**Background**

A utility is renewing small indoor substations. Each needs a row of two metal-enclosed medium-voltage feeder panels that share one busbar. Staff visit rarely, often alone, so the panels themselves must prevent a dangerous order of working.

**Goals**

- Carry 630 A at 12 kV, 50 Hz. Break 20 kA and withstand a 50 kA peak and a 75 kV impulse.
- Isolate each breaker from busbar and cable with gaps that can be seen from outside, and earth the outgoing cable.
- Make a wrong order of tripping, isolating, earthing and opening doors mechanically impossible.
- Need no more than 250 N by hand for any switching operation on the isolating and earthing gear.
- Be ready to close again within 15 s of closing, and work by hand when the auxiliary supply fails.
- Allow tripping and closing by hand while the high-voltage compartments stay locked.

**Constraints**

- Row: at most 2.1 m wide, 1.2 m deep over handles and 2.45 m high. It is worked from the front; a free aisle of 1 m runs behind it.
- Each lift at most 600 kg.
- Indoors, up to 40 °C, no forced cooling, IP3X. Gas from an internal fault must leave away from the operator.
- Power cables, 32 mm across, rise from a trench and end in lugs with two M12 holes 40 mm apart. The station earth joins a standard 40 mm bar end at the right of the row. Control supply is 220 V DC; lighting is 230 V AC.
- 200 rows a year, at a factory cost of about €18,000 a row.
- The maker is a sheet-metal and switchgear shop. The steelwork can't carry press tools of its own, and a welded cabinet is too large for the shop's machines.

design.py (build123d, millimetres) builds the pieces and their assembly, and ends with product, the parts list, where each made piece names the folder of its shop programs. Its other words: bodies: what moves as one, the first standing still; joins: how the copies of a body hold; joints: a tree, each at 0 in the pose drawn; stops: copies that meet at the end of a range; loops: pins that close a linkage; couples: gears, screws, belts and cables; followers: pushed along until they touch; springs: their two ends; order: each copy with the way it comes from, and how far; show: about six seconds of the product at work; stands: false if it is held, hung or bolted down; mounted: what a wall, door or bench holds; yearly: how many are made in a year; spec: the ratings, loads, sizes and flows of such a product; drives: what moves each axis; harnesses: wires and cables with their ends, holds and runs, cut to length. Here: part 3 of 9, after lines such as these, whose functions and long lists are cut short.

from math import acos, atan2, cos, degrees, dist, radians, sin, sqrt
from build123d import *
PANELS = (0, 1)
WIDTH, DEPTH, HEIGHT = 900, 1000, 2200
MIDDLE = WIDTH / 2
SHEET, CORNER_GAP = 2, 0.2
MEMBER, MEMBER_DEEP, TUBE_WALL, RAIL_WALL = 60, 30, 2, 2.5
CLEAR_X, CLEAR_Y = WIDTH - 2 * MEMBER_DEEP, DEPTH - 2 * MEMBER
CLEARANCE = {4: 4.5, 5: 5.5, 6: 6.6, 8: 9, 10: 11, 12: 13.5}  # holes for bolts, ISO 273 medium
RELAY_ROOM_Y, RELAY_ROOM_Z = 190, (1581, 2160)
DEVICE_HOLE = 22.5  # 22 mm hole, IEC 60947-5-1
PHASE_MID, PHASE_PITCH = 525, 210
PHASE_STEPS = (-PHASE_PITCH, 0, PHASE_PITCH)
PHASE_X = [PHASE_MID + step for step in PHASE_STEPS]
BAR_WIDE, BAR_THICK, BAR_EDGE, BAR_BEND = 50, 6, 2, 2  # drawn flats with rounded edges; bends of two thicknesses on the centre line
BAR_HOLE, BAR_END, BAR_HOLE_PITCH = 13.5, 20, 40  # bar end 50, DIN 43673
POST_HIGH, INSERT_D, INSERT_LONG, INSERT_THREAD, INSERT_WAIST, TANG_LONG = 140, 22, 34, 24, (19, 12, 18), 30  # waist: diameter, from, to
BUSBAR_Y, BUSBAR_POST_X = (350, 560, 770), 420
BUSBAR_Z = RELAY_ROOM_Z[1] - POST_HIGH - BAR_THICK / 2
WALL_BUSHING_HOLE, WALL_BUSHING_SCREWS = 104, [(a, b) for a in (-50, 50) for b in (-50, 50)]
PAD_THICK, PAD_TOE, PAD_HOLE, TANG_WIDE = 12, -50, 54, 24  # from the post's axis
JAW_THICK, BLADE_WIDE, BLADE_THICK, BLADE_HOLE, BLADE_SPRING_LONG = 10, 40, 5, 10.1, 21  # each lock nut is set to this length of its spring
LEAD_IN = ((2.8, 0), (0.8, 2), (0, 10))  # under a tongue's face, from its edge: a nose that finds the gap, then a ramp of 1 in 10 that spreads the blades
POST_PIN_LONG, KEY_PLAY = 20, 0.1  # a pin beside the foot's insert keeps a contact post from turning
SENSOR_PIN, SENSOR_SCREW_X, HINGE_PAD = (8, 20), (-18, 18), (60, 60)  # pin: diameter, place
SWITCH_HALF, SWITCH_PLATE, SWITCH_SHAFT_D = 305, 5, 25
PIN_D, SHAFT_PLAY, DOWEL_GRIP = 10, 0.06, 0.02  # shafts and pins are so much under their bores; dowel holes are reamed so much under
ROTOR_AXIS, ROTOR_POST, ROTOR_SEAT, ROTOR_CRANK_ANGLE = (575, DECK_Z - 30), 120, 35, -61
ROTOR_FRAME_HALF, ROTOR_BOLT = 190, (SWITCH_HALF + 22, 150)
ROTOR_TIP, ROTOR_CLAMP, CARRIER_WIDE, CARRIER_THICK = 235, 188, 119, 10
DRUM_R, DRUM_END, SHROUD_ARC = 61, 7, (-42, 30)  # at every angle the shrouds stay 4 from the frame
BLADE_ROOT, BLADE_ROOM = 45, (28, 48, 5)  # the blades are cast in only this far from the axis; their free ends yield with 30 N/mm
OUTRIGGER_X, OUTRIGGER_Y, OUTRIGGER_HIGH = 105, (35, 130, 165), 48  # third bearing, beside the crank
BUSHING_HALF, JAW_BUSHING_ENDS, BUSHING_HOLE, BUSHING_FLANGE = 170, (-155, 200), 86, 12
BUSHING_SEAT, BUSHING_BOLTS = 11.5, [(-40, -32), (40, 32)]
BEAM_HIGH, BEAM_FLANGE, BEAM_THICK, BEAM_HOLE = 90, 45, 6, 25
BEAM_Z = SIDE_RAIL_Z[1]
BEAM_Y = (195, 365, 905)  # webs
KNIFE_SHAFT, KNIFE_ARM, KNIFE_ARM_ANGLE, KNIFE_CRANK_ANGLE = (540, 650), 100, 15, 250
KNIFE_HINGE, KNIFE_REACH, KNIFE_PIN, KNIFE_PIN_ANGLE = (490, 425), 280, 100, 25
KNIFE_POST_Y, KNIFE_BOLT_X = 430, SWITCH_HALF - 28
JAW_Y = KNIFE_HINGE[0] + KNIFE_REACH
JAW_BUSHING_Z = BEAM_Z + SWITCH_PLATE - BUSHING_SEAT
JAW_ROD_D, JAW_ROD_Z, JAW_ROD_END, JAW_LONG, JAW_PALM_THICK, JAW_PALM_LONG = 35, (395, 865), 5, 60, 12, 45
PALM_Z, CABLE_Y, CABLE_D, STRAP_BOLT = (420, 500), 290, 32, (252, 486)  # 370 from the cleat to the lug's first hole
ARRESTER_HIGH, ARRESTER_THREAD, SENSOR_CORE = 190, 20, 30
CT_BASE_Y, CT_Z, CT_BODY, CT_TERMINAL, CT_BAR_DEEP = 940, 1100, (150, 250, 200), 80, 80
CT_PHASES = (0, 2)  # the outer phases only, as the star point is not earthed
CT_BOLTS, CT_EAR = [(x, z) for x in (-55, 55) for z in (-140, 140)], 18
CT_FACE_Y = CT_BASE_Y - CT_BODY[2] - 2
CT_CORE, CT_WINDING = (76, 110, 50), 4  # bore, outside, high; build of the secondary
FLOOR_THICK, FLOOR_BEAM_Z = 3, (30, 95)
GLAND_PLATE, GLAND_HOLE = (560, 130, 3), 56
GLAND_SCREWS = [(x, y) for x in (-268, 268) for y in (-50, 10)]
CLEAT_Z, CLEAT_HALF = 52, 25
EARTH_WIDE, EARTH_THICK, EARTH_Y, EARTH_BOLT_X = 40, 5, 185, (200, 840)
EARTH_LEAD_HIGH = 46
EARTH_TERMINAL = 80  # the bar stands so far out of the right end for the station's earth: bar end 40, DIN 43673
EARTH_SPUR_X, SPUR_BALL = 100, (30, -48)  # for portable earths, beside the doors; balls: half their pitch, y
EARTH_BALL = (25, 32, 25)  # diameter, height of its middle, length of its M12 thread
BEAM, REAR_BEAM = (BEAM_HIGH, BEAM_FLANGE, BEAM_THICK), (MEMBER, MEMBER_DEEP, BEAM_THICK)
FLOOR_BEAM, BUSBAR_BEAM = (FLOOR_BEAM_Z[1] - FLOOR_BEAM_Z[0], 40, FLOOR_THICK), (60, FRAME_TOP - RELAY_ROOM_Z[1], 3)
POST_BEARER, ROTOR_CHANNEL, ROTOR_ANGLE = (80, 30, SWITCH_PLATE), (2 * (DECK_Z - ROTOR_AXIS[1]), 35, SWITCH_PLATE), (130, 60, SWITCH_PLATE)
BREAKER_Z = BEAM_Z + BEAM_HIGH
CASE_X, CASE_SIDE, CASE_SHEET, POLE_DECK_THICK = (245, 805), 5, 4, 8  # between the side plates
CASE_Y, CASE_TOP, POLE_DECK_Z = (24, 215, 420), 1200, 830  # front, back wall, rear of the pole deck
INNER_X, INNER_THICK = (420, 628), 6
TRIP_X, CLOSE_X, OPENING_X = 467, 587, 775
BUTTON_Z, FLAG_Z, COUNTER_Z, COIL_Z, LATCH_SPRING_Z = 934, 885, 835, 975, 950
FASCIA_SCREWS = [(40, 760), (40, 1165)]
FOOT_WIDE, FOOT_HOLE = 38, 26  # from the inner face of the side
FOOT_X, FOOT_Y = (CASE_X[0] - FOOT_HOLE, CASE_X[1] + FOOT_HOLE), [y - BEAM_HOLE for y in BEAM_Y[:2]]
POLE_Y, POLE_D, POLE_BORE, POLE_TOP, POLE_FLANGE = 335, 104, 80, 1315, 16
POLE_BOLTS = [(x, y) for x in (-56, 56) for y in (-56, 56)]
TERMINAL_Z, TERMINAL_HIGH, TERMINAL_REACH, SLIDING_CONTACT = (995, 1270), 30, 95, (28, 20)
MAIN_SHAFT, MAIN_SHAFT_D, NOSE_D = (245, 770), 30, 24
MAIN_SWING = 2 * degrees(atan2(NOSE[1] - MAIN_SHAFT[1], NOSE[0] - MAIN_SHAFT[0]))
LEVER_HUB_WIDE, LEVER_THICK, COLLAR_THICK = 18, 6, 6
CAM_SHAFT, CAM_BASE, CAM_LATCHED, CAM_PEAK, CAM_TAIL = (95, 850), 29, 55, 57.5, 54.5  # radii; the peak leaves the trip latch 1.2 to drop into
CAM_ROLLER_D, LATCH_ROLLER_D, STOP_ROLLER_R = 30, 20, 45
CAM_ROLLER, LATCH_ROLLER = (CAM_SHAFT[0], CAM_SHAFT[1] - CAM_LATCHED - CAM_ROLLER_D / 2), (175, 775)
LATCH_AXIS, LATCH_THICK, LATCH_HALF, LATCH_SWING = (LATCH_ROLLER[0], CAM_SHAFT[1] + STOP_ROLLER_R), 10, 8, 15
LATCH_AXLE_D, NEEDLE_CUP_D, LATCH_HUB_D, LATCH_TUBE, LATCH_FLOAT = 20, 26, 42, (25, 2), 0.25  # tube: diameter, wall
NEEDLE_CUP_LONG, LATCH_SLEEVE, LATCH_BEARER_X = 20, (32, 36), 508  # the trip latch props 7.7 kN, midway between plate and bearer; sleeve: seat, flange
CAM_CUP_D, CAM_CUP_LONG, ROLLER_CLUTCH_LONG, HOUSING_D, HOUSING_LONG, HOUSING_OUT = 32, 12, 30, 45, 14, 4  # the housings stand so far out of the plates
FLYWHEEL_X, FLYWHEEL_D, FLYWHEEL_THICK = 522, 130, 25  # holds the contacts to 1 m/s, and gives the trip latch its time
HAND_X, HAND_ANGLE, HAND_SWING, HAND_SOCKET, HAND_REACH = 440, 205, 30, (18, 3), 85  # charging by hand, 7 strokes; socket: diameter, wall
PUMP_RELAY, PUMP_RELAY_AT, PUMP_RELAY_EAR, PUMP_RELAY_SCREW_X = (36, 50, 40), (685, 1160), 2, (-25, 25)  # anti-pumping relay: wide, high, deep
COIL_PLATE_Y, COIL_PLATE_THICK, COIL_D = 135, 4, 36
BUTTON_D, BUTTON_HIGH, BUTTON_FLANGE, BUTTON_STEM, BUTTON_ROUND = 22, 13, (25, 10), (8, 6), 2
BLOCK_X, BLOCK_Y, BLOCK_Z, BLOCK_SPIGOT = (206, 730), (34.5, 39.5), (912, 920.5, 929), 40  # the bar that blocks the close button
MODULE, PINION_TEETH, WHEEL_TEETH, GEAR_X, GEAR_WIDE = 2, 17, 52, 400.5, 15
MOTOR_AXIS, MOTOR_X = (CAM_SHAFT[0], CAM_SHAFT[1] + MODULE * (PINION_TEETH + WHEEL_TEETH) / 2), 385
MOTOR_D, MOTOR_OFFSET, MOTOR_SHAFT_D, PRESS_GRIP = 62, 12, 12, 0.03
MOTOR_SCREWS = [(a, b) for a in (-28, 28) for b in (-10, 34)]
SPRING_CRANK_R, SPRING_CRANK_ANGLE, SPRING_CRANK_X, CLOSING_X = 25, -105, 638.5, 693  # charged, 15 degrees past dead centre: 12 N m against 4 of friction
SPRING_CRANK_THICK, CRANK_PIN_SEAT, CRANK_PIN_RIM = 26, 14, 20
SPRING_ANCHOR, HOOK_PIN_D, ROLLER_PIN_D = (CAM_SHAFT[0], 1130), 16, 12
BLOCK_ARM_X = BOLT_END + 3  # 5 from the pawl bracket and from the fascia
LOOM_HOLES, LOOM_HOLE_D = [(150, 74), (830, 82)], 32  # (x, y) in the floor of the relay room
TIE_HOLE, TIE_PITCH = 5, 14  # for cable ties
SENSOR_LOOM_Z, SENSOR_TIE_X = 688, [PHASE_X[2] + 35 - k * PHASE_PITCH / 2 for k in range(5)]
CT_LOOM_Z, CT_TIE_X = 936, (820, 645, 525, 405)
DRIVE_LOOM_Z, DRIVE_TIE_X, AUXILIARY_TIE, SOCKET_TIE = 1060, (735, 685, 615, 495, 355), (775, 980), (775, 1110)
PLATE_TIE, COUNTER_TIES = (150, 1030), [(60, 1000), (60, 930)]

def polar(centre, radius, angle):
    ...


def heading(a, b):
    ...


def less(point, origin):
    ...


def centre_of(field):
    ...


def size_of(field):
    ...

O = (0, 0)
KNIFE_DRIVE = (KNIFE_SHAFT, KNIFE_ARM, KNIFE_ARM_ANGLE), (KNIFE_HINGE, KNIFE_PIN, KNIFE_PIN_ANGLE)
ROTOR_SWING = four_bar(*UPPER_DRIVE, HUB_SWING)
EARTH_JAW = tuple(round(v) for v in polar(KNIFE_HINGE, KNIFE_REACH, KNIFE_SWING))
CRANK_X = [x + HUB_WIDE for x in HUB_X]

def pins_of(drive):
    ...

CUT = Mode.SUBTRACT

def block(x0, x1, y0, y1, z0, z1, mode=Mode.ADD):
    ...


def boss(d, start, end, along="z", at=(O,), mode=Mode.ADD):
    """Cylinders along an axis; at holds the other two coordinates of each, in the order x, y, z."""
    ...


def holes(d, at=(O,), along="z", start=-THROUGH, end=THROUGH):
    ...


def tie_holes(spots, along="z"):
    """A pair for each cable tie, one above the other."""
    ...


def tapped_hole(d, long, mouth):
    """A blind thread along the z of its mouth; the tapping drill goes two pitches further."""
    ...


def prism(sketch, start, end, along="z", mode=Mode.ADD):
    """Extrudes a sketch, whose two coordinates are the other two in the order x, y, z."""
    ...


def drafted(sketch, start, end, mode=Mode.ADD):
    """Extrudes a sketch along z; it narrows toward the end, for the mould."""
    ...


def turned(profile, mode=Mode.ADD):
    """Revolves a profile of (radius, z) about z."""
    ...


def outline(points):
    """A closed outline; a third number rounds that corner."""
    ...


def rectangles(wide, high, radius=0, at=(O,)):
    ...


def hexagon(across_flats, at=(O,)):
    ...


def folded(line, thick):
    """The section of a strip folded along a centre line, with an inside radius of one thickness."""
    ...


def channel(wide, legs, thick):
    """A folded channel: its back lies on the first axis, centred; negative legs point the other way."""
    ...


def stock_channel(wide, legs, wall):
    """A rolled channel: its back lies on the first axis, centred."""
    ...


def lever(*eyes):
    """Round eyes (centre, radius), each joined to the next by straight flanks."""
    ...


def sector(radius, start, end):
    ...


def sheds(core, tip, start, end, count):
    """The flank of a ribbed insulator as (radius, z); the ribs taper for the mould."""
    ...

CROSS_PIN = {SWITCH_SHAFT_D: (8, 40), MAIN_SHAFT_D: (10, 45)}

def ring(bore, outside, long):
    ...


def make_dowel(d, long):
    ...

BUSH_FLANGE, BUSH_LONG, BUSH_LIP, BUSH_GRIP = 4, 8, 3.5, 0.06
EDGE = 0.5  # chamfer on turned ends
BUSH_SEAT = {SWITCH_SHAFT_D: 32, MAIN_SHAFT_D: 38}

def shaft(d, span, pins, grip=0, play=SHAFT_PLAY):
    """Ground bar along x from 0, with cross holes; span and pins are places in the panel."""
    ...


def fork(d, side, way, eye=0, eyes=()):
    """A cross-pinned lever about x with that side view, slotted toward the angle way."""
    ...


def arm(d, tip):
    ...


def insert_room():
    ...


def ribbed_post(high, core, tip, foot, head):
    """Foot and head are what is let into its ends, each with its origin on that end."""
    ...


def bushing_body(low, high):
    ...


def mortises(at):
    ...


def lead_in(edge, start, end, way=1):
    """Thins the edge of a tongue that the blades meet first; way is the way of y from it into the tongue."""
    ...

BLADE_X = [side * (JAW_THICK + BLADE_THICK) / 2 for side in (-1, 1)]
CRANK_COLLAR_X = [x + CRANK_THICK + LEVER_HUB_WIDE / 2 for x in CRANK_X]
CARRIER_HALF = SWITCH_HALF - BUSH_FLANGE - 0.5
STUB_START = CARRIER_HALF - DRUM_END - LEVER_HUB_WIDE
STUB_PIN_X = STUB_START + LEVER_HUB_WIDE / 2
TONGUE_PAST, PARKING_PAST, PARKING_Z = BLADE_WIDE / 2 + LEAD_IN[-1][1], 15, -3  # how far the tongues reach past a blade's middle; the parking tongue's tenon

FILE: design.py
def make_rotor_frame_side():
    with BuildPart() as part:
        prism(stock_channel(*ROTOR_CHANNEL), -ROTOR_FRAME_HALF, ROTOR_FRAME_HALF, "x")
        holes(BUSH_SEAT[SWITCH_SHAFT_D])
        holes(8, [(side * ROTOR_BOLT[1], ROTOR_BOLT[0] - SWITCH_HALF) for side in (-1, 1)], "y")
    return part.part


def make_rotor_frame_end():
    """An angle whose long leg closes the deck up to the drum; the posts are bolted and pinned to it. Origin: its outer corner."""
    long, short, wall = ROTOR_ANGLE
    with BuildPart() as part:
        prism(folded([(long, wall / 2), (wall / 2, wall / 2), (wall / 2, short)], wall), -SWITCH_HALF, SWITCH_HALF, "x")
        for d, spots in SENSOR_HOLES.items():
            holes(d, [(x, ROTOR_FRAME_HALF - ROTOR_POST) for x, _ in spots])
        prism(mortises([(x, ROTOR_SEAT - PARKING_Z) for x in PHASE_STEPS]), 0, wall, "y", CUT)
    return part.part


def make_outrigger():
    """Welded into the left frame side; origin in the bush's seat, on the inner face."""
    apex, knee, toe = OUTRIGGER_Y
    seat, foot = -SWITCH_PLATE / 2, PHASE_MID - SWITCH_HALF - 1.5 * SWITCH_PLATE - OUTRIGGER_X
    with BuildPart() as part:
        prism(folded([(foot, -toe), (foot, -knee), (seat, -apex), (seat, apex), (foot, knee), (foot, toe)], SWITCH_PLATE), -OUTRIGGER_HIGH / 2, OUTRIGGER_HIGH / 2)
        holes(BUSH_SEAT[SWITCH_SHAFT_D], along="x")
    return part.part


def bushing_holes():
    holes(BUSHING_HOLE, [(x, 0) for x in PHASE_STEPS])
    holes(6, [(x + a, b) for x in PHASE_STEPS for a, b in BUSHING_BOLTS])


def make_rotor_carrier():
    """Stainless, so that no magnetic ring closes round a phase; welded between the drum's ends."""
    with BuildPart() as part:
        prism(rectangles(2 * (CARRIER_HALF - DRUM_END), CARRIER_WIDE), -CARRIER_THICK, 0)
        prism(rectangles(2 * LEVER_HUB_WIDE + 2, CROSS_PIN[SWITCH_SHAFT_D][1] + 2, 1, [(side * (CARRIER_HALF - DRUM_END), 0) for side in (-1, 1)]), -CARRIER_THICK, 0, mode=CUT)
        bushing_holes()
    return part.part


def drum_end(bore):
    (_, hub), half = CROSS_PIN[SWITCH_SHAFT_D], LEVER_HUB_WIDE / 2
    with BuildPart() as part:
        boss(hub, -half, half, "x")
        boss(2 * DRUM_R, half, half + DRUM_END, "x")
        fillet(part.edges().filter_by(GeomType.CIRCLE).group_by(SortBy.RADIUS)[0].sort_by(Axis.X)[-1], 1)
        holes(bore, along="x")
    return part.part


def make_drum_end():
    """A disc with a hub that is cross-pinned to its stub; origin in the pin."""
    with BuildPart() as part:
        add(drum_end(SWITCH_SHAFT_D))
        holes(CROSS_PIN[SWITCH_SHAFT_D][0])
    return part.part


def make_rotor_shroud():
    """A rolled strip along each edge of the carrier keeps the busbar room shut to IP2X while the rotor turns."""
    with BuildPart() as part:
        prism(sector(DRUM_R + SHEET, *SHROUD_ARC), -CARRIER_HALF, CARRIER_HALF, "x")
        holes(2 * DRUM_R, along="x")
    return part.part


def rotor_stub(end, pins=()):
    with BuildPart() as part:
        boss(SWITCH_SHAFT_D - SHAFT_PLAY, 0, end - STUB_START, "x")
        chamfer(part.edges().filter_by(GeomType.CIRCLE), 2 * EDGE)
        holes(CROSS_PIN[SWITCH_SHAFT_D][0], [(x - STUB_START, 0) for x in (STUB_PIN_X, *pins)])
    return part.part


def make_rotor_drive_stub():
    return rotor_stub(PHASE_MID - CRANK_X[0], [PHASE_MID - CRANK_COLLAR_X[0]])


def make_rotor_idle_stub():
    return rotor_stub(SWITCH_HALF + BUSH_LONG + 2)


def make_rotor_insulator():
    """Grips the blades in the middle only: in the two deep pockets they float to their tongues."""
    with BuildPart() as pocket:
        drafted(rectangles(*BLADE_ROOM), -BUSHING_HALF, -BLADE_ROOT)
    with BuildPart() as part:
        add(bushing_body(-BUSHING_HALF, BUSHING_HALF))
        add([pocket.part, pocket.part.moved(Rot(180, 0, 0))], mode=CUT)
        add([make_rotor_blade().moved(Pos(x, 0)) for x in BLADE_X], mode=CUT)
    return part.part


def make_rotor_blade():
    with BuildPart() as part:
        prism(rectangles(BLADE_WIDE, 2 * ROTOR_TIP, 8), -BLADE_THICK / 2, BLADE_THICK / 2, "x")
        holes(10.5, [(0, side * ROTOR_CLAMP) for side in (-1, 1)], "x")
        holes(6, [(side * BLADE_WIDE / 2, 0) for side in (-1, 1)], "x")  # key it into the resin
    return part.part


def make_rotor_tongue():
    """Brazed into its pad, with a notched tang that is cast into the post; origin on the post's top."""
    tip, top, half = -ROTOR_POST - TONGUE_PAST, ROTOR_TIP + 5 - ROTOR_SEAT - POST_HIGH, TANG_WIDE / 2
    tang = [(half, -8), (half - 4, -13), (half, -18), (half, -TANG_LONG, 8)]
    with BuildPart() as part:
        prism(outline([(half, PAD_THICK + 4), (-52, top, 15), (tip, top), (tip, top - BLADE_WIDE), (PAD_TOE - 12, top - BLADE_WIDE, 8), (PAD_TOE + 2, PAD_THICK), (-half, PAD_THICK),
                       *[(-y, *rest) for y, *rest in tang], *tang[::-1]]), -JAW_THICK / 2, JAW_THICK / 2, "x")
        lead_in(tip, 0, top)
    return part.part


def post_pin():
    return make_dowel(SENSOR_PIN[0], POST_PIN_LONG).moved(Pos(SENSOR_PIN[1], 0, -SWITCH_PLATE))


def make_contact_post():
    """Its insert lies flush with the foot and bears on the frame, so that the bolt's preload closes through metal alone."""
    with BuildPart() as part:
        add(ribbed_post(POST_HIGH, 28, 38, insert_room(), make_rotor_tongue()))
        add(post_pin(), mode=CUT)
    return part.part


def make_parking_tongue():
    """Earths the open blades, so that earthed metal lies between busbar and breaker; its tenon is brazed into the frame.
    Origin on the rotor's axis, z along the open blade."""
    def on_frame(*spots):
        return [polar(O, dist(O, spot), heading(O, spot) + 180 - ROTOR_SWING) for spot in [(ROTOR_FRAME_HALF + y, PARKING_Z + z) for y, z in spots]]

    inner, half, deep = ROTOR_TIP + 5 - BLADE_WIDE, TANG_WIDE / 2, EDGE - SWITCH_PLATE
    root = on_frame((25, half + 5), (0, half + 5), (0, half), (deep, half), (deep, -half), (0, -half), (0, -half - 10))
    with BuildPart() as part:
        prism(outline([(-45, inner, 8), (PARKING_PAST, inner), (PARKING_PAST, ROTOR_TIP), (-70, ROTOR_TIP, 20), *root]), -JAW_THICK / 2, JAW_THICK / 2, "x")
        lead_in(PARKING_PAST, inner, ROTOR_TIP, -1)
    return part.part


# ---------------------------------------------------------------- lower switch: closed, open, earthed
KNIFE_SHAFT_X = (CRANK_X[1], PHASE_MID + SWITCH_HALF + BUSH_LONG + 2)
KNIFE_COLLAR_X = [PHASE_MID + side * (CARRIER_HALF - LEVER_HUB_WIDE / 2) for side in (-1, 1)]
KNIFE_PIN_X = [CRANK_COLLAR_X[1], *KNIFE_COLLAR_X, *PHASE_X]
EARTH_LINK_HOLES = (EARTH_Y, EARTH_JAW[0])
EARTH_TERMINAL_X = [len(PANELS) * WIDTH + EARTH_TERMINAL - BAR_END - k * BAR_HOLE_PITCH for k in range(2)]
MAIN_EARTH_HOLES = [x + k * WIDTH for k in PANELS for x in (EARTH_SPUR_X, *EARTH_BOLT_X, *PHASE_X)] + EARTH_TERMINAL_X
PALM_HOLE_Z = [PALM_Z[0] + BAR_END + k * BAR_HOLE_PITCH for k in range(2)]
KNIFE_FOOT_Y = BEAM_Y[2] + BEAM_HOLE
SENSOR_HOLES = {d + 2 * KEY_PLAY: [(x + shift, 0) for x in PHASE_STEPS] for d, shift in ((12, 0), SENSOR_PIN)}
JAW_HOLE_Z = JAW_ROD_Z[1] - BAR_END


def make_right_knife_side():
    """A strap whose front end lies on the middle beam's web, and whose slotted foot lies under the switch beam, wherever that was welded.
    Origin in the shaft's hole, on the inner face."""
    front, rear, bolt_y = [y - KNIFE_SHAFT[0] for y in (BEAM_Y[1] + SWITCH_PLATE / 2, BEAM_Y[2] - 5, KNIFE_FOOT_Y)]
    half, middle, bolt_x, toe = KNIFE_SHAFT[1] - BEAM_Z, SWITCH_PLATE / 2, KNIFE_BOLT_X - SWITCH_HALF, -45
    with BuildPart() as part:
        prism(folded([(toe, front), (middle, front), (middle, rear)], SWITCH_PLATE), -half, half)
        block(0, SWITCH_PLATE, rear - 56, rear, -half, 2 * SWITCH_PLATE - half, CUT)
        prism(folded([(middle, 0), (middle, -half - middle), (toe, -half - middle)], SWITCH_PLATE), rear - 50, rear, "y")
        block(toe, -2 * SWITCH_PLATE, rear, bolt_y + 18, -half - SWITCH_PLATE, -half)
        prism(lever(*[((bolt_x, bolt_y + side * 3), CLEARANCE[8] / 2) for side in (-1, 1)]), -2 * half, 0, mode=CUT)
        holes(BUSH_SEAT[SWITCH_SHAFT_D], along="x")
        holes(8, [(bolt_x, 0)], "y")
    return part.part


def make_left_knife_side():
    with BuildPart() as part:
        add(make_right_knife_side())
        mirror(about=Plane.YZ, mode=Mode.REPLACE)
    return part.part


def make_post_bearer():
    with BuildPart() as part:
        prism(stock_channel(*POST_BEARER), -SWITCH_HALF, SWITCH_HALF, "x")
        for d, spots in SENSOR_HOLES.items():
            holes(d, spots)
    return part.part


def make_bushing_bearer():
    with BuildPart() as part:
        prism(channel(130, 30, SWITCH_PLATE), -SWITCH_HALF, SWITCH_HALF, "x")
        bushing_holes()
    return part.part


def make_jaw_bushing():
    with BuildPart() as part:
        add(bushing_body(*JAW_BUSHING_ENDS))
        holes(JAW_ROD_D)
    return part.part


def make_jaw_rod():
    """Milled to a tongue below, bevelled for the rising blades, and to a palm above; its ends are rounded against corona."""
    low, high = [z - JAW_BUSHING_Z for z in JAW_ROD_Z]
    with BuildPart() as part:
        boss(JAW_ROD_D, low, high)
        fillet(part.edges().filter_by(GeomType.CIRCLE), JAW_ROD_END)
        for side in (-1, 1):
            flank = [*[(JAW_THICK / 2 - under, low + along) for under, along in LEAD_IN], (JAW_THICK / 2, low + JAW_LONG), (JAW_ROD_D, low + JAW_LONG), (JAW_ROD_D, low)]
            prism(outline([(side * x, z) for x, z in flank]), -JAW_ROD_D, JAW_ROD_D, "y", CUT)
            block(-JAW_ROD_D, JAW_ROD_D, side * JAW_PALM_THICK / 2, side * JAW_ROD_D, high - JAW_PALM_LONG, high, CUT)
        holes(BAR_HOLE, [(0, JAW_HOLE_Z - JAW_BUSHING_Z)], "y")
    return part.part


def make_hinge_tongue():
    """One plate from the knife's pivot to the cable's palm (bar end 50, DIN 43673), with an ear for the arrester's strap; its tenon is brazed into the pad.
    Origin on the insulator's head, with y to the front and z down."""
    head = BEAM_Z - POST_HIGH

    def on(*spots):
        return [(KNIFE_POST_Y - y, head - z, *radius) for y, z, *radius in spots]

    (y, z), (end, top), under = KNIFE_HINGE, PALM_Z, head - PAD_THICK
    front, rear, ear = CABLE_Y - BAR_WIDE / 2, CABLE_Y + BAR_WIDE / 2, STRAP_BOLT[0] - 12
    tenon = [(KNIFE_POST_Y + side * TANG_WIDE / 2, level) for side, level in ((-1, under), (-1, head - EDGE), (1, head - EDGE), (1, under))]
    with BuildPart() as part:
        prism(outline(on(*tenon, (y - 4, under, 16), (y + 24, z + 10, 16), (y + 24, z - 22, 16), (y - 24, z - 22, 16), (y - 50, under - 35, 16), (rear + 55, under - 35, 16), (rear + 15, top - 30, 8), (rear, top - 30, 5),
                         (rear, end, 6), (front, end, 6), (front, top - 28, 5), (ear, top - 28, 10), (ear, top, 10), (rear + 30, top, 16), (rear + 65, under, 16))), -JAW_THICK / 2, JAW_THICK / 2, "x")
        holes(BLADE_HOLE, on(KNIFE_HINGE), "x")
        holes(BAR_HOLE, on(*[(CABLE_Y, level) for level in PALM_HOLE_Z]), "x")
        holes(CLEARANCE[8], on(STRAP_BOLT), "x")
    return part.part


KNIFE_CLAMP = KNIFE_REACH - 42


def make_knife_blade():
    pin = polar(O, KNIFE_PIN, KNIFE_PIN_ANGLE)
    with BuildPart() as part:
        prism(rectangles(KNIFE_REACH + BLADE_WIDE, BLADE_WIDE, 12, [(KNIFE_REACH / 2, 0)]), -BLADE_THICK / 2, BLADE_THICK / 2, "x")
        prism(lever(((pin[0], 0), 18), (pin, 12)), -BLADE_THICK / 2, BLADE_THICK / 2, "x")
        holes(BLADE_HOLE, [O, pin, (KNIFE_CLAMP, 0)], "x")
    return part.part


def make_knife_shaft():
    return shaft(SWITCH_SHAFT_D, KNIFE_SHAFT_X, KNIFE_PIN_X)


def make_knife_arm():
    tip = polar(O, KNIFE_ARM, KNIFE_ARM_ANGLE)
    return fork(SWITCH_SHAFT_D, arm(SWITCH_SHAFT_D, tip), KNIFE_ARM_ANGLE, 10, [tip])


def make_knife_link():
    """Origin in the blade's pin, z toward the arm's."""
    long = dist(*pins_of(KNIFE_DRIVE))
    with BuildPart() as part:
        turned([(0, 42), (15, 42), *sheds(15, 27, 48, long - 72, 8), (15, long - 66), (0, long - 66)])
        for eye, root, thick in ((0, 50, JAW_THICK), (long, long - 74, LEVER_HUB_WIDE)):
            prism(lever(((0, eye), 13), ((0, root), 11)), 0.2 - thick / 2, thick / 2 - 0.2, "x")
            holes(BLADE_HOLE, [(0, eye)], "x")
    return part.part


def make_earth_tongue():
    """Its tenon is brazed into the earthing bar, whose top is the origin; the blades come from the rear."""
    high, half, tenon = EARTH_JAW[1] + 20 - FLOOR_BEAM_Z[1] - EARTH_THICK, EARTH_WIDE / 2 - BAR_EDGE, TANG_WIDE / 2
    with BuildPart() as part:
        prism(outline([(-half, 0), (half, 0), (half, high, 10), (-half, high, 10)]), -JAW_THICK / 2, JAW_THICK / 2, "x")
        lead_in(half, high - EARTH_LEAD_HIGH, high, -1)
        block(-JAW_THICK / 2, JAW_THICK / 2, -tenon, tenon, EDGE - EARTH_THICK, 0)
    return part.part


def earth_bar(places):
    """Copper 40 x 5 along x, with a hole for M12 at each place; origin at the first."""
    with BuildPart() as part:
        prism(rectangles(EARTH_WIDE, EARTH_THICK, BAR_EDGE, [(0, EARTH_THICK / 2)]), -BAR_END, max(places) - places[0] + BAR_END, "x")
        holes(BAR_HOLE, [(x - places[0], 0) for x in places])
    return part.part


def make_earthing_bar():
    with BuildPart() as part:
        prism(rectangles(EARTH_BOLT_X[1] - EARTH_BOLT_X[0] + 2 * BAR_END, EARTH_WIDE, 3, [((EARTH_BOLT_X[1] - EARTH_BOLT_X[0]) / 2, 0)]), 0, EARTH_THICK)
        prism(mortises([(x - EARTH_BOLT_X[0], 0) for x in PHASE_X]), 0, EARTH_THICK, mode=CUT)
        holes(BAR_HOLE, [(x - EARTH_BOLT_X[0], 0) for x in EARTH_BOLT_X])
    return part.part


def make_earth_link():
    return earth_bar(EARTH_LINK_HOLES)


def make_main_earth_bar():
    return earth_bar(MAIN_EARTH_HOLES)


def make_earth_spur():
    """From the main earth bar out through the lower strip, where its head carries two balls; origin under its bolt."""
    x, y = SPUR_BALL[0], SPUR_BALL[1] - EARTH_Y
    with BuildPart() as part:
        block(-EARTH_WIDE / 2, EARTH_WIDE / 2, y, BAR_END, 0, EARTH_THICK)
        prism(rectangles(2 * (x + BAR_END), 2 * BAR_END, 6, [(0, y)]), 0, EARTH_THICK)
        holes(BAR_HOLE, [O, (-x, y), (x, y)])
    return part.part


def make_earth_ball():
    """Takes the clamp of a portable earth; its hexagon bears on the copper."""
    d, high, long = EARTH_BALL
    with BuildPart() as part:
        prism(hexagon(24), 0, 8)
        boss(14, 0, high)
        boss(12, -long, 0)
        with Locations((0, 0, high)):
            Sphere(d / 2)
    return part.part


# ---------------------------------------------------------------- beams and cable entry
KNIFE_BOLTS = [(PHASE_MID + side * KNIFE_BOLT_X - MIDDLE, KNIFE_SHAFT[1] - BEAM_Z - BEAM_HIGH / 2) for side in (-1, 1)]
BEAM_TIES = [(x - MIDDLE, SENSOR_LOOM_Z - BEAM_Z - BEAM_HIGH / 2 + side * TIE_PITCH / 2) for x in SENSOR_TIE_X for side in (-1, 1)]
CT_THREADS = [PHASE_X[n] + a - MIDDLE for n in CT_PHASES for a, _ in CT_BOLTS[::2]]
CLEAT_HOLES = [(x - MIDDLE, sum(FLOOR_BEAM_Z) / 2 - CLEAT_Z) for x in PHASE_X]
BUSBAR_BEAM_ENDS = [y - BUSBAR_Y[0] for y in (RELAY_ROOM_Y - 50, DEPTH - MEMBER_DEEP)]

def beam(section):
    """A channel from side to side, with its back on z = 0."""
    with BuildPart() as part:
        prism(stock_channel(*section), -CLEAR_X / 2, CLEAR_X / 2, "x")
    return part.part


def breaker_beam():
    """Its upper flange, at +y, is tapped for the breaker's feet."""
    with BuildPart() as part:
        add(beam(BEAM))
        holes(10, [(x - MIDDLE, BEAM_HOLE) for x in FOOT_X], "y", start=0)
    return part.part


def make_front_beam():
    """The arresters hang from its lower flange."""
    with BuildPart() as part:
        add(breaker_beam())
        holes(10, [(x - MIDDLE, BEAM_HOLE) for x in PHASE_X], "y", end=0)
    return part.part


def make_middle_beam():
    with BuildPart() as part:
        add(breaker_beam())
        holes(CLEARANCE[8], KNIFE_BOLTS)
        holes(TIE_HOLE, BEAM_TIES)
    return part.part


def make_switch_beam():
    """Turns its back to the middle beam; its lower flange, at +y, is tapped for the lower switch's feet."""
    with BuildPart() as part:
        add(beam(BEAM))
        holes(8, [(x, BEAM_HOLE) for x, _ in KNIFE_BOLTS], "y", start=0)
    return part.part


def make_rear_beam():
    with BuildPart() as part:
        add(beam(REAR_BEAM))
        holes(8, [(x, 0) for x in CT_THREADS])
        holes(TIE_HOLE, [(x - MIDDLE, 0) for x in CT_TIE_X])
    return part.part


def make_floor_beam():
    """Both faces of its upper flange are masked in coating, so that the earth bars are bolted to bare steel."""
    with BuildPart() as part:
        add(beam(FLOOR_BEAM))
        holes(BAR_HOLE, [(x - MIDDLE, BEAM_HOLE) for x in (EARTH_SPUR_X, *EARTH_BOLT_X, *PHASE_X)], "y", end=0)
        holes(CLEARANCE[10], CLEAT_HOLES)
    return part.part


def make_busbar_beam():
    """Lies on the relay box and ends at the rear rail; origin over the first busbar."""
    with BuildPart() as part:
        prism(stock_channel(*BUSBAR_BEAM), *BUSBAR_BEAM_ENDS, "x")
        holes(BAR_HOLE, [(y - BUSBAR_Y[0], 0) for y in BUSBAR_Y])
    return part.part


def make_gland_plate():
    with BuildPart() as part:
        prism(rectangles(*GLAND_PLATE[:2], 5), 0, GLAND_PLATE[2])
        holes(GLAND_HOLE, [(x, 0) for x in PHASE_STEPS])
        holes(5.5, GLAND_SCREWS)
    return part.part


def make_cable_grommet():
    """A shut cone that is cut to the cable's size; the sheet lies from z = 0 up."""
    r, sheet, cone = GLAND_HOLE / 2, GLAND_PLATE[2], 26
    with BuildPart() as part:
        turned([(r - 3, -2), (r + 1.5, -2), (r + 1.5, 0), (r, 0), (r, sheet), (r + 4, sheet), (r + 4, sheet + 2), (r - 1, sheet + 2), (r / 3, cone), (0, cone), (0, cone - 2), (r / 3 - 1, cone - 2), (r - 3, sheet)])
    return part.part


def make_loom_grommet():
    r = LOOM_HOLE_D / 2
    with BuildPart() as part:
        turned([(r - 4, -3, 2), (r + 2, -3), (r + 2, 0), (r, 0), (r, SHEET), (r + 4, SHEET), (r + 4, SHEET + 3, 2), (r - 4, SHEET + 3, 2)])
    return part.part


def make_cable_cleat():
    with BuildPart() as part:
        prism(rectangles(78, 2 * CLEAT_HALF, 3, [(0, CLEAT_HALF)]), -18, 18, "y")
        holes(CABLE_D, [(0, CLEAT_HALF)], "y")
        boss(13, 2 * CLEAT_HALF, 2 * CLEAT_HALF + 8, at=[(-28, 0), (28, 0)])  # clamp screws
        boss(10, -16, 0)
    return part.part


def make_arrester():
    with BuildPart() as part:
        turned([(0, 0), (24, 0), *sheds(24, 45, 15, ARRESTER_HIGH - 15, 6), (24, ARRESTER_HIGH), (0, ARRESTER_HIGH)])
        boss(10, -ARRESTER_THREAD, 0)
        holes(10, start=ARRESTER_HIGH - ARRESTER_THREAD)
    return part.part


# ---------------------------------------------------------------- current transformer 600/5 A: base on z = 0, y along the bar
CT_BAR_Z = CT_BODY[2] + 2 - CT_BAR_DEEP - JAW_THICK / 2
CT_STUDS = [(x, CT_BAR_Z - 45) for x in (-12, 12)]
CT_STUD_FLATS, CT_STUD_THREAD, CT_STUD_LONG = 10, 12, (CT_BODY[1] - CT_CORE[2]) / 2 - CT_WINDING + 2
CT_TERMINAL_D = 40


def ct_ring(build):
    with BuildPart() as part:
        boss(CT_CORE[1] + 2 * build, -CT_CORE[2] / 2 - build, CT_CORE[2] / 2 + build)
        holes(CT_CORE[0] - 2 * build)
    return part.part


def make_ct_core():
    return ct_ring(0)


def make_ct_winding():
    with BuildPart() as part:
        add(ct_ring(CT_WINDING))
        add(ct_ring(0), mode=CUT)
        holes(6, [(0, -45)], start=0)  # the gap between its two ends
    return part.part


def make_ct_secondary_stud():
    with BuildPart() as part:
        prism(hexagon(CT_STUD_FLATS), 0, CT_STUD_LONG)
        tapped_hole(5, CT_STUD_THREAD, Plane((0, 0, CT_STUD_LONG), z_dir=(0, 0, -1)))
    return part.part


def make_ct_primary():
    with BuildPart() as part:
        prism(rectangles(44, 2 * CT_TERMINAL + 44, 12), -JAW_THICK / 2, JAW_THICK / 2)
    return part.part


def make_ct_terminal():
    with BuildPart() as part:
        boss(CT_TERMINAL_D, 0, CT_BAR_DEEP)
        tapped_hole(12, INSERT_THREAD, Plane((0, 0, CT_BAR_DEEP), z_dir=(0, 0, -1)))
    return part.part


def make_ct_casting():
    wide, long, high = CT_BODY
    with BuildPart() as part:
        prism(outline([(-wide / 2, 0), (wide / 2, 0), (wide / 2, high - 50, 30), (wide / 2 - 35, high, 12), (35 - wide / 2, high, 12), (-wide / 2, high - 50, 30)]), -long / 2, long / 2, "y")
        prism(rectangles(wide, 2 * CT_BOLTS[1][1] + 36, 10), 0, CT_EAR)
        prism(rectangles(wide - 40, long - 40, 15), 0, 35, mode=CUT)
        holes(9, CT_BOLTS)
        add([coil.moved(Pos(0, 0, CT_BAR_Z) * Rot(90, 0, 0)) for coil in (make_ct_winding(), make_ct_core())], mode=CUT)
        add(make_ct_primary().moved(Pos(0, 0, CT_BAR_Z)), mode=CUT)
        prism(hexagon(CT_STUD_FLATS, CT_STUDS), -long / 2, -CT_CORE[2] / 2, "y", CUT)
        holes(CT_TERMINAL_D, [(0, side * CT_TERMINAL) for side in (-1, 1)], start=CT_BAR_Z)
    return part.part


# ---------------------------------------------------------------- copper bars as centre lines of (y, z)
UPPER_PAD_Z, LOWER_PAD_Z = [ROTOR_AXIS[1] + side * (ROTOR_SEAT + POST_HIGH + PAD_THICK + BAR_THICK / 2) for side in (1, -1)]
UPPER_PAD_Y, LOWER_PAD_Y = [ROTOR_AXIS[0] + side * (ROTOR_POST + PAD_HOLE) for side in (1, -1)]
UNDER_BUSBAR, LAP = BUSBAR_Z - BAR_THICK, BAR_WIDE / 2
POLE_BAR_Y, CT_BAR_Y, JAW_BAR_Y = POLE_Y + TERMINAL_REACH + BAR_THICK / 2, CT_FACE_Y - BAR_THICK / 2, JAW_Y - (JAW_PALM_THICK + BAR_THICK) / 2
CT_IN_Z, CT_OUT_Z = CT_Z + CT_TERMINAL, CT_Z - CT_TERMINAL
BALL_Y, BALL_Z = LOWER_PAD_Y - BAR_HOLE_PITCH, CT_IN_Z + 70  # of the earthing balls over and behind the breaker's poles; the rear one's nut clears the transformer
STRAP_WIDE, STRAP_THICK, STRAP_EYE, ARRESTER_Y = 20, 2, 14, BEAM_Y[0] - BEAM_HOLE
BUSBAR_HALF, BUSBAR_HOLES = WIDTH / 2 + PHASE_PITCH + LAP, [x + side * WIDTH / 2 for side in (-1, 1) for x in (*PHASE_STEPS, BUSBAR_POST_X - PHASE_MID)]
STRAP_Z = BEAM_Z - ARRESTER_HIGH
BRANCH_FOOT = [(UPPER_PAD_Y + BAR_END, UPPER_PAD_Z), (UPPER_PAD_Y - 28, UPPER_PAD_Z)]
BARS = {  # centre line, holes along its first leg, holes along its last
    "Front branch bar": ([*BRANCH_FOOT, (680, 1880), (465, 1880), (BUSBAR_Y[0] + 35, UNDER_BUSBAR), (BUSBAR_Y[0] - LAP, UNDER_BUSBAR)], [UPPER_PAD_Y], [BUSBAR_Y[0]]),
    "Middle branch bar": ([*BRANCH_FOOT, (BUSBAR_Y[1] + 40, UNDER_BUSBAR), (BUSBAR_Y[1] - LAP, UNDER_BUSBAR)], [UPPER_PAD_Y], [BUSBAR_Y[1]]),
    "Rear branch bar": ([(UPPER_PAD_Y - BAR_END, UPPER_PAD_Z), (830, UPPER_PAD_Z), (830, UNDER_BUSBAR), (BUSBAR_Y[2] - LAP, UNDER_BUSBAR)], [UPPER_PAD_Y], [BUSBAR_Y[2]]),
    "Breaker link": ([(BALL_Y - BAR_END, LOWER_PAD_Z), (POLE_BAR_Y, LOWER_PAD_Z), (POLE_BAR_Y, TERMINAL_Z[1] - LAP)], [BALL_Y, LOWER_PAD_Y], [TERMINAL_Z[1]]),
    "Transformer link": ([(POLE_BAR_Y, TERMINAL_Z[0] - LAP), (POLE_BAR_Y, TERMINAL_Z[0] + 45), (CT_BAR_Y, CT_IN_Z - 45), (CT_BAR_Y, BALL_Z + BAR_END)], [TERMINAL_Z[0]], [CT_IN_Z, BALL_Z]),
    "Jaw link": ([(CT_BAR_Y, CT_OUT_Z + LAP), (CT_BAR_Y, CT_OUT_Z - 70), (JAW_BAR_Y, JAW_ROD_Z[1] + 25), (JAW_BAR_Y, JAW_HOLE_Z - BAR_END)], [CT_OUT_Z], [JAW_HOLE_Z]),
    "Through link": ([(CT_BAR_Y + BAR_THICK, CT_IN_Z + LAP), (CT_BAR_Y + BAR_THICK, CT_OUT_Z - 70), (JAW_BAR_Y, JAW_ROD_Z[1] + 25), (JAW_BAR_Y, JAW_HOLE_Z - BAR_END)], [CT_IN_Z], [JAW_HOLE_Z]),
}


def bar_holes(name):
    """Each hole as its middle and the way of its axis, in (y, z) from the start of the centre line."""
    line, first, last = BARS[name]
    return [(less((v, end[1]), line[0]), (0, 1)) if end[1] == following[1] else (less((end[0], v), line[0]), (1, 0))
            for end, following, places in ((line[0], line[1], first), (line[-1], line[-2], last)) for v in places]


def bar(name):
    """A bent copper flat; origin at the start of its centre line."""
    line = [less(point, BARS[name][0][0]) for point in BARS[name][0]]
    with BuildPart() as part:
        with BuildLine(Plane.YZ):
            FilletPolyline(*line, radius=BAR_BEND * BAR_THICK)
        with BuildSketch(Plane((0, 0, 0), (1, 0, 0), (0, *line[1]))):
            RectangleRounded(BAR_WIDE, BAR_THICK, BAR_EDGE)
        sweep()
        for middle, way in bar_holes(name):
            with Locations(Plane((0, *middle), z_dir=(0, *way))):
                Cylinder(BAR_HOLE / 2, 2 * BAR_THICK, mode=CUT)
    return part.part


def make_front_branch_bar():
    return bar("Front branch bar")


def make_middle_branch_bar():
    return bar("Middle branch bar")


def make_rear_branch_bar():
    return bar("Rear branch bar")


def make_breaker_link():
    return bar("Breaker link")


def make_transformer_link():
    return bar("Transformer link")


def make_jaw_link():
    return bar("Jaw link")


def make_through_link():
    return bar("Through link")


def make_arrester_strap():
    """From the side of the hinge tongue's ear to under the arrester, whose terminal is the origin."""
    y, z = less(STRAP_BOLT, (ARRESTER_Y, STRAP_Z))
    side, near = (JAW_THICK + STRAP_THICK) / 2, y - STRAP_WIDE / 2
    with BuildPart() as part:
        prism(folded([(side, z + STRAP_WIDE / 2), (side, -STRAP_THICK / 2), (-STRAP_WIDE, -STRAP_THICK / 2)], STRAP_THICK), near, near + STRAP_WIDE, "y")
        prism(outline([(-STRAP_WIDE, near), (0, near), (0, near - 10, 5), (STRAP_EYE, STRAP_EYE, 10), (STRAP_EYE, -STRAP_EYE, 10), (-STRAP_WIDE, -STRAP_EYE, 10)]), -STRAP_THICK, 0)
        holes(CLEARANCE[8], [(y, z)], "x")
        holes(CLEARANCE[10])
    return part.part


def make_busbar():
    with BuildPart() as part:
        prism(rectangles(BAR_WIDE, BAR_THICK, BAR_EDGE), -BUSBAR_HALF, BUSBAR_HALF, "x")
        holes(BAR_HOLE, [(x, 0) for x in BUSBAR_HOLES])
    return part.part


def make_wall_bushing():
    """Its flange lies on the partition at z = 0."""
    with BuildPart() as part:
        turned([(0, -130), (38, -130), *sheds(38, 50, -128, -12, 6), (38, -10), (50, -6), (50, 8), (38, 12), *sheds(38, 50, 14, 128, 6), (38, 130), (0, 130)])
        prism(rectangles(124, 124, 12), 0, 8)
        prism(rectangles(BAR_WIDE + 1, BAR_THICK + 1), -130, 130, mode=CUT)
        holes(7, WALL_BUSHING_SCREWS)
    return part.part


# ---------------------------------------------------------------- vacuum breaker: case; its plates have their origin on the main shaft
def on_main(*spots):
    return [(*less(spot, MAIN_SHAFT), *spot[2:]) for spot in spots]


def opened(spot, part=1):
    """Where a point of the main shaft's levers stands when the breaker is open, or open by that part."""
    return polar(MAIN_SHAFT, dist(MAIN_SHAFT, spot), heading(MAIN_SHAFT, spot) - part * MAIN_SWING)


DASHPOT_AT, DASHPOT_STROKE = (opened(LATCH_ROLLER)[0], opened(LATCH_ROLLER)[1] + LATCH_ROLLER_D / 2), 6
BACK_WALL_Y, TAIL_Y = CASE_Y[1] - CASE_SHEET, LATCH_AXIS[0] - LATCH_HALF
BUTTON_STROKE, COIL_STROKE = 9, 18.5
FLAG_X = INNER_X[1] - BUSH_FLANGE - 0.5 - LEVER_HUB_WIDE
END_COLLAR_X = (BLOCK_ARM_X - LEVER_HUB_WIDE / 2, CASE_X[1] + CASE_SIDE + BUSH_FLANGE + 0.5 + LEVER_HUB_WIDE / 2)
MAIN_SHAFT_X = (END_COLLAR_X[0] - LEVER_HUB_WIDE / 2, END_COLLAR_X[1] + LEVER_HUB_WIDE / 2)
CAM_THICK, CLUTCH_D = 12, 52
CAM_PIN_X, CRANK_PIN_X = TRIP_X + (CAM_THICK + LEVER_HUB_WIDE) / 2, SPRING_CRANK_X + SPRING_CRANK_THICK / 2
CAM_SHAFT_X, CLUTCH_SEAT = (GEAR_X - 2 * EDGE, SPRING_CRANK_X + SPRING_CRANK_THICK), (SWITCH_SHAFT_D + 0.02, GEAR_WIDE + 2 * EDGE)
INNER_OVER, ANCHOR_OVER = INNER_X[1] + INNER_THICK - INNER_X[0], CASE_X[1] + CASE_SIDE - INNER_X[1]
LATCH_GAPS = [(INNER_X[0] + INNER_THICK, TRIP_X - NEEDLE_CUP_LONG / 2), (LATCH_BEARER_X + INNER_THICK, CLOSE_X - NEEDLE_CUP_LONG / 2),
              (CLOSE_X + NEEDLE_CUP_LONG / 2, INNER_X[1]), (TRIP_X + NEEDLE_CUP_LONG / 2, LATCH_BEARER_X)]
HOUSING_X = (INNER_X[0] - HOUSING_OUT, INNER_X[1] + INNER_THICK + HOUSING_OUT)  # outer faces
HAND_HUB_X, FLYWHEEL_PIN_X = HOUSING_X[0] + HOUSING_LONG + 0.5, FLYWHEEL_X + FLYWHEEL_THICK + LEVER_HUB_WIDE / 2
BUTTON_STEP, BUTTON_TIP = COIL_PLATE_Y - BUTTON_STROKE - CASE_Y[0], TAIL_Y - CASE_Y[0]
SOCKET_AT, SOCKET_HIGH, SOCKET_THREAD = (770, 170), 24, (20, 8)


def block_slot():
    """Guides the close block."""
    middle = on_main((sum(BLOCK_Y) / 2, (BLOCK_Z[0] + BLOCK_Z[2]) / 2))
    prism(rectangles(BLOCK_Y[1] - BLOCK_Y[0] + 0.6, BLOCK_Z[2] - BLOCK_Z[0] + 0.6, at=middle), -FOOT_WIDE, FOOT_WIDE, "x", CUT)


def breaker_side(out):
    """Its foot is folded outward, which is the way of x that out gives; origin in the main shaft's seat, on the inner face."""
    front, back, rear = CASE_Y[0] + 3, *CASE_Y[1:]
    (start, sole), (end, top) = on_main((front, BREAKER_Z + CASE_SIDE / 2), (rear, CASE_TOP))
    toe, heel, over_bend = FOOT_Y[0] - 20, FOOT_Y[1] + 20, BREAKER_Z + 3 * CASE_SIDE
    lower_edge = [(front, over_bend), (toe, over_bend, 3), (toe, BREAKER_Z), (heel, BREAKER_Z), (heel, over_bend, 3), (rear, over_bend, 6)]
    with BuildPart() as part:
        prism(folded([(out * CASE_SIDE / 2, top), (out * CASE_SIDE / 2, sole), (out * FOOT_WIDE, sole)], CASE_SIDE), start, end, "y")
        prism(outline(on_main(*lower_edge, (rear, POLE_DECK_Z, 6), (back, POLE_DECK_Z, 3), (back, CASE_TOP, 6), (front, CASE_TOP))), -FOOT_WIDE, FOOT_WIDE, "x", Mode.INTERSECT)
        holes(BUSH_SEAT[MAIN_SHAFT_D], along="x")
        holes(HOOK_PIN_D, on_main(SPRING_ANCHOR), "x")
        holes(5, on_main(*FASCIA_SCREWS), "x")
        if out < 0:
            block_slot()
        holes(30, on_main((back - 40, CASE_TOP - 40), CAM_SHAFT, LATCH_AXIS), "x")  # for a lifting hook, and to pass the shafts
        holes(CLEARANCE[10], [(out * FOOT_HOLE, y - MAIN_SHAFT[0]) for y in FOOT_Y])
    return part.part


def make_left_breaker_side():
    return breaker_side(-1)


def make_right_breaker_side():
    return breaker_side(1)


def make_breaker_back():
    top, wall = CASE_TOP - CASE_SHEET / 2, CASE_Y[1] - CASE_SHEET / 2
    with BuildPart() as part:
        prism(folded(on_main((CASE_Y[0], top), (wall, top), (wall, POLE_DECK_Z)), CASE_SHEET), CASE_X[0] - PHASE_MID, CASE_X[1] - PHASE_MID, "x")
        holes(SOCKET_THREAD[0], [less(SOCKET_AT, (PHASE_MID, MAIN_SHAFT[0]))])
        holes(4, [less(PUMP_RELAY_AT, (PHASE_MID - x, MAIN_SHAFT[1])) for x in PUMP_RELAY_SCREW_X], "y")
        tie_holes([(x - PHASE_MID, DRIVE_LOOM_Z - MAIN_SHAFT[1]) for x in DRIVE_TIE_X], "y")
        holes(TIE_HOLE, [less(tie, (PHASE_MID + side * TIE_PITCH / 2, MAIN_SHAFT[1])) for tie in (AUXILIARY_TIE, SOCKET_TIE) for side in (-1, 1)], "y")
    return part.part


def make_pole_deck():
    """Origin under the middle pole."""
    with BuildPart() as part:
        block(CASE_X[0] - PHASE_MID, CASE_X[1] - PHASE_MID, BACK_WALL_Y - POLE_Y, CASE_Y[2] - POLE_Y, -POLE_DECK_THICK, 0)
        holes(POLE_BORE, [(x, 0) for x in PHASE_STEPS])
        holes(8, [(x + a, b) for x in PHASE_STEPS for a, b in POLE_BOLTS])
    return part.part


def make_mechanism_plate():
    nose, front, tail, under, low, top = CASE_Y[0] + 3, CASE_Y[0] + 16, MAIN_SHAFT[0] + 40, POLE_DECK_Z - POLE_DECK_THICK, MAIN_SHAFT[1] - 38, SPRING_ANCHOR[1] + 30
    with BuildPart() as part:
        prism(outline(on_main((front, low, 10), (tail, low, 10), (tail, under), (BACK_WALL_Y, under), (BACK_WALL_Y, DRIVE_LOOM_Z - 25),
                              (BACK_WALL_Y - 40, DRIVE_LOOM_Z - 25, 10), (SPRING_ANCHOR[0] + 30, top, 10), (front, top, 10),
                              (front, BLOCK_Z[2] + 20), (nose, BLOCK_Z[2] + 8), (nose, BLOCK_Z[0] - 8), (front, BLOCK_Z[0] - 20))), 0, INNER_THICK, "x")
        block_slot()
        holes(TIE_HOLE, on_main(*[(y + side * TIE_PITCH / 2, z) for y, z in COUNTER_TIES for side in (-1, 1)]), "x")
        tie_holes(on_main(PLATE_TIE), "x")
        holes(BUSH_SEAT[MAIN_SHAFT_D], along="x")
        holes(HOUSING_D + 0.2, on_main(CAM_SHAFT), "x")
        holes(LATCH_AXLE_D, on_main(LATCH_AXIS), "x")
        holes(HOOK_PIN_D, on_main(SPRING_ANCHOR), "x")
    return part.part


def make_latch_bearer():
    """Welded between back wall and coil plate; carries the latch axle beside the trip latch. Origin in that axle."""
    front, foot, top = COIL_PLATE_Y + COIL_PLATE_THICK, POLE_DECK_Z - POLE_DECK_THICK, COIL_Z + 20
    corners = [(BACK_WALL_Y, foot), (BACK_WALL_Y, top), (front, top), (front, BUTTON_Z - 12), (LATCH_AXIS[0] - 22, LATCH_AXIS[1] - 20, 20), (BACK_WALL_Y - 12, foot, 5)]
    with BuildPart() as part:
        prism(outline([(*less(spot, LATCH_AXIS), *spot[2:]) for spot in corners]), 0, INNER_THICK, "x")
        holes(LATCH_AXLE_D, along="x")
    return part.part


def make_bearing_housing():
    return ring(CAM_CUP_D - PRESS_GRIP, HOUSING_D, HOUSING_LONG)


def make_clutch_housing():
    return ring(CAM_CUP_D - PRESS_GRIP, HOUSING_D, ROLLER_CLUTCH_LONG)


def make_motor_plate():
    with BuildPart() as part:
        prism(outline([(-42, -28, 6), (42, -28, 6), (62, 0, 6), (BACK_WALL_Y - MOTOR_AXIS[0], 0), (BACK_WALL_Y - MOTOR_AXIS[0], 80), (-42, 52, 6)]), 0, CASE_SIDE, "x")
        prism(lever((O, 8), ((0, 80), 8)), 0, CASE_SIDE, "x", CUT)
        holes(5.5, MOTOR_SCREWS, "x")
    return part.part


def make_coil_plate():
    left = INNER_X[0] + INNER_THICK
    with BuildPart() as part:
        block(0, INNER_X[1] - left, BUTTON_Z - 12 - COIL_Z, 28, -COIL_PLATE_THICK, 0)
        holes(22, [(x - left, 0) for x in (TRIP_X, CLOSE_X)])
        holes(BUTTON_STEM[1] + 0.4, [(x - left, BUTTON_Z - COIL_Z) for x in (TRIP_X, CLOSE_X)])
    return part.part


FASCIA = (CASE_X[0] - CASE_SIDE - SHEET, CASE_X[1] + CASE_SIDE + SHEET, BREAKER_Z + 3 * CASE_SIDE, CASE_TOP)


def hand_slot():
    """The field of the fascia that the charging socket swings in; its ends are the stops."""
    reach, radius = CAM_SHAFT[0] - CASE_Y[0] + SHEET, HAND_SOCKET[0] / 2
    lip, rise = polar(polar(CAM_SHAFT, HAND_REACH, HAND_ANGLE), radius, HAND_ANGLE + 90), radians(180 - HAND_ANGLE + HAND_SWING)
    return HAND_X - radius - 1, HAND_X + radius + 1, lip[1], CAM_SHAFT[1] + (reach * sin(rise) + radius) / cos(rise)


def make_fascia():
    def on(*spots):
        return [less(spot, centre_of(FASCIA)) for spot in spots]

    wide, high = size_of(FASCIA)
    with BuildPart() as part:
        prism(channel(wide, -28, SHEET), -high / 2, high / 2, "y")
        holes(DEVICE_HOLE, on((TRIP_X, BUTTON_Z), (CLOSE_X, BUTTON_Z)))
        holes(5.5, [(z - centre_of(FASCIA)[1], CASE_Y[0] - SHEET - y) for y, z in FASCIA_SCREWS], "x")
        block(-wide / 2, SHEET - wide / 2, *[z - centre_of(FASCIA)[1] for z in (BLOCK_Z[0] - 1, BLOCK_Z[1] + 1)], -28, CASE_Y[0] - SHEET + 1 - BLOCK_Y[0], CUT)  # for the close block's nose
        holes(18, on((TRIP_X, FLAG_Z), (CLOSE_X, FLAG_Z)))  # sight holes for the cam and the position flag
        prism(rectangles(26, 14, at=on((TRIP_X, COUNTER_Z))), -SHEET, 0, mode=CUT)
        prism(rectangles(*size_of(hand_slot()), 3, on(centre_of(hand_slot()))), -SHEET, 0, mode=CUT)
    return part.part
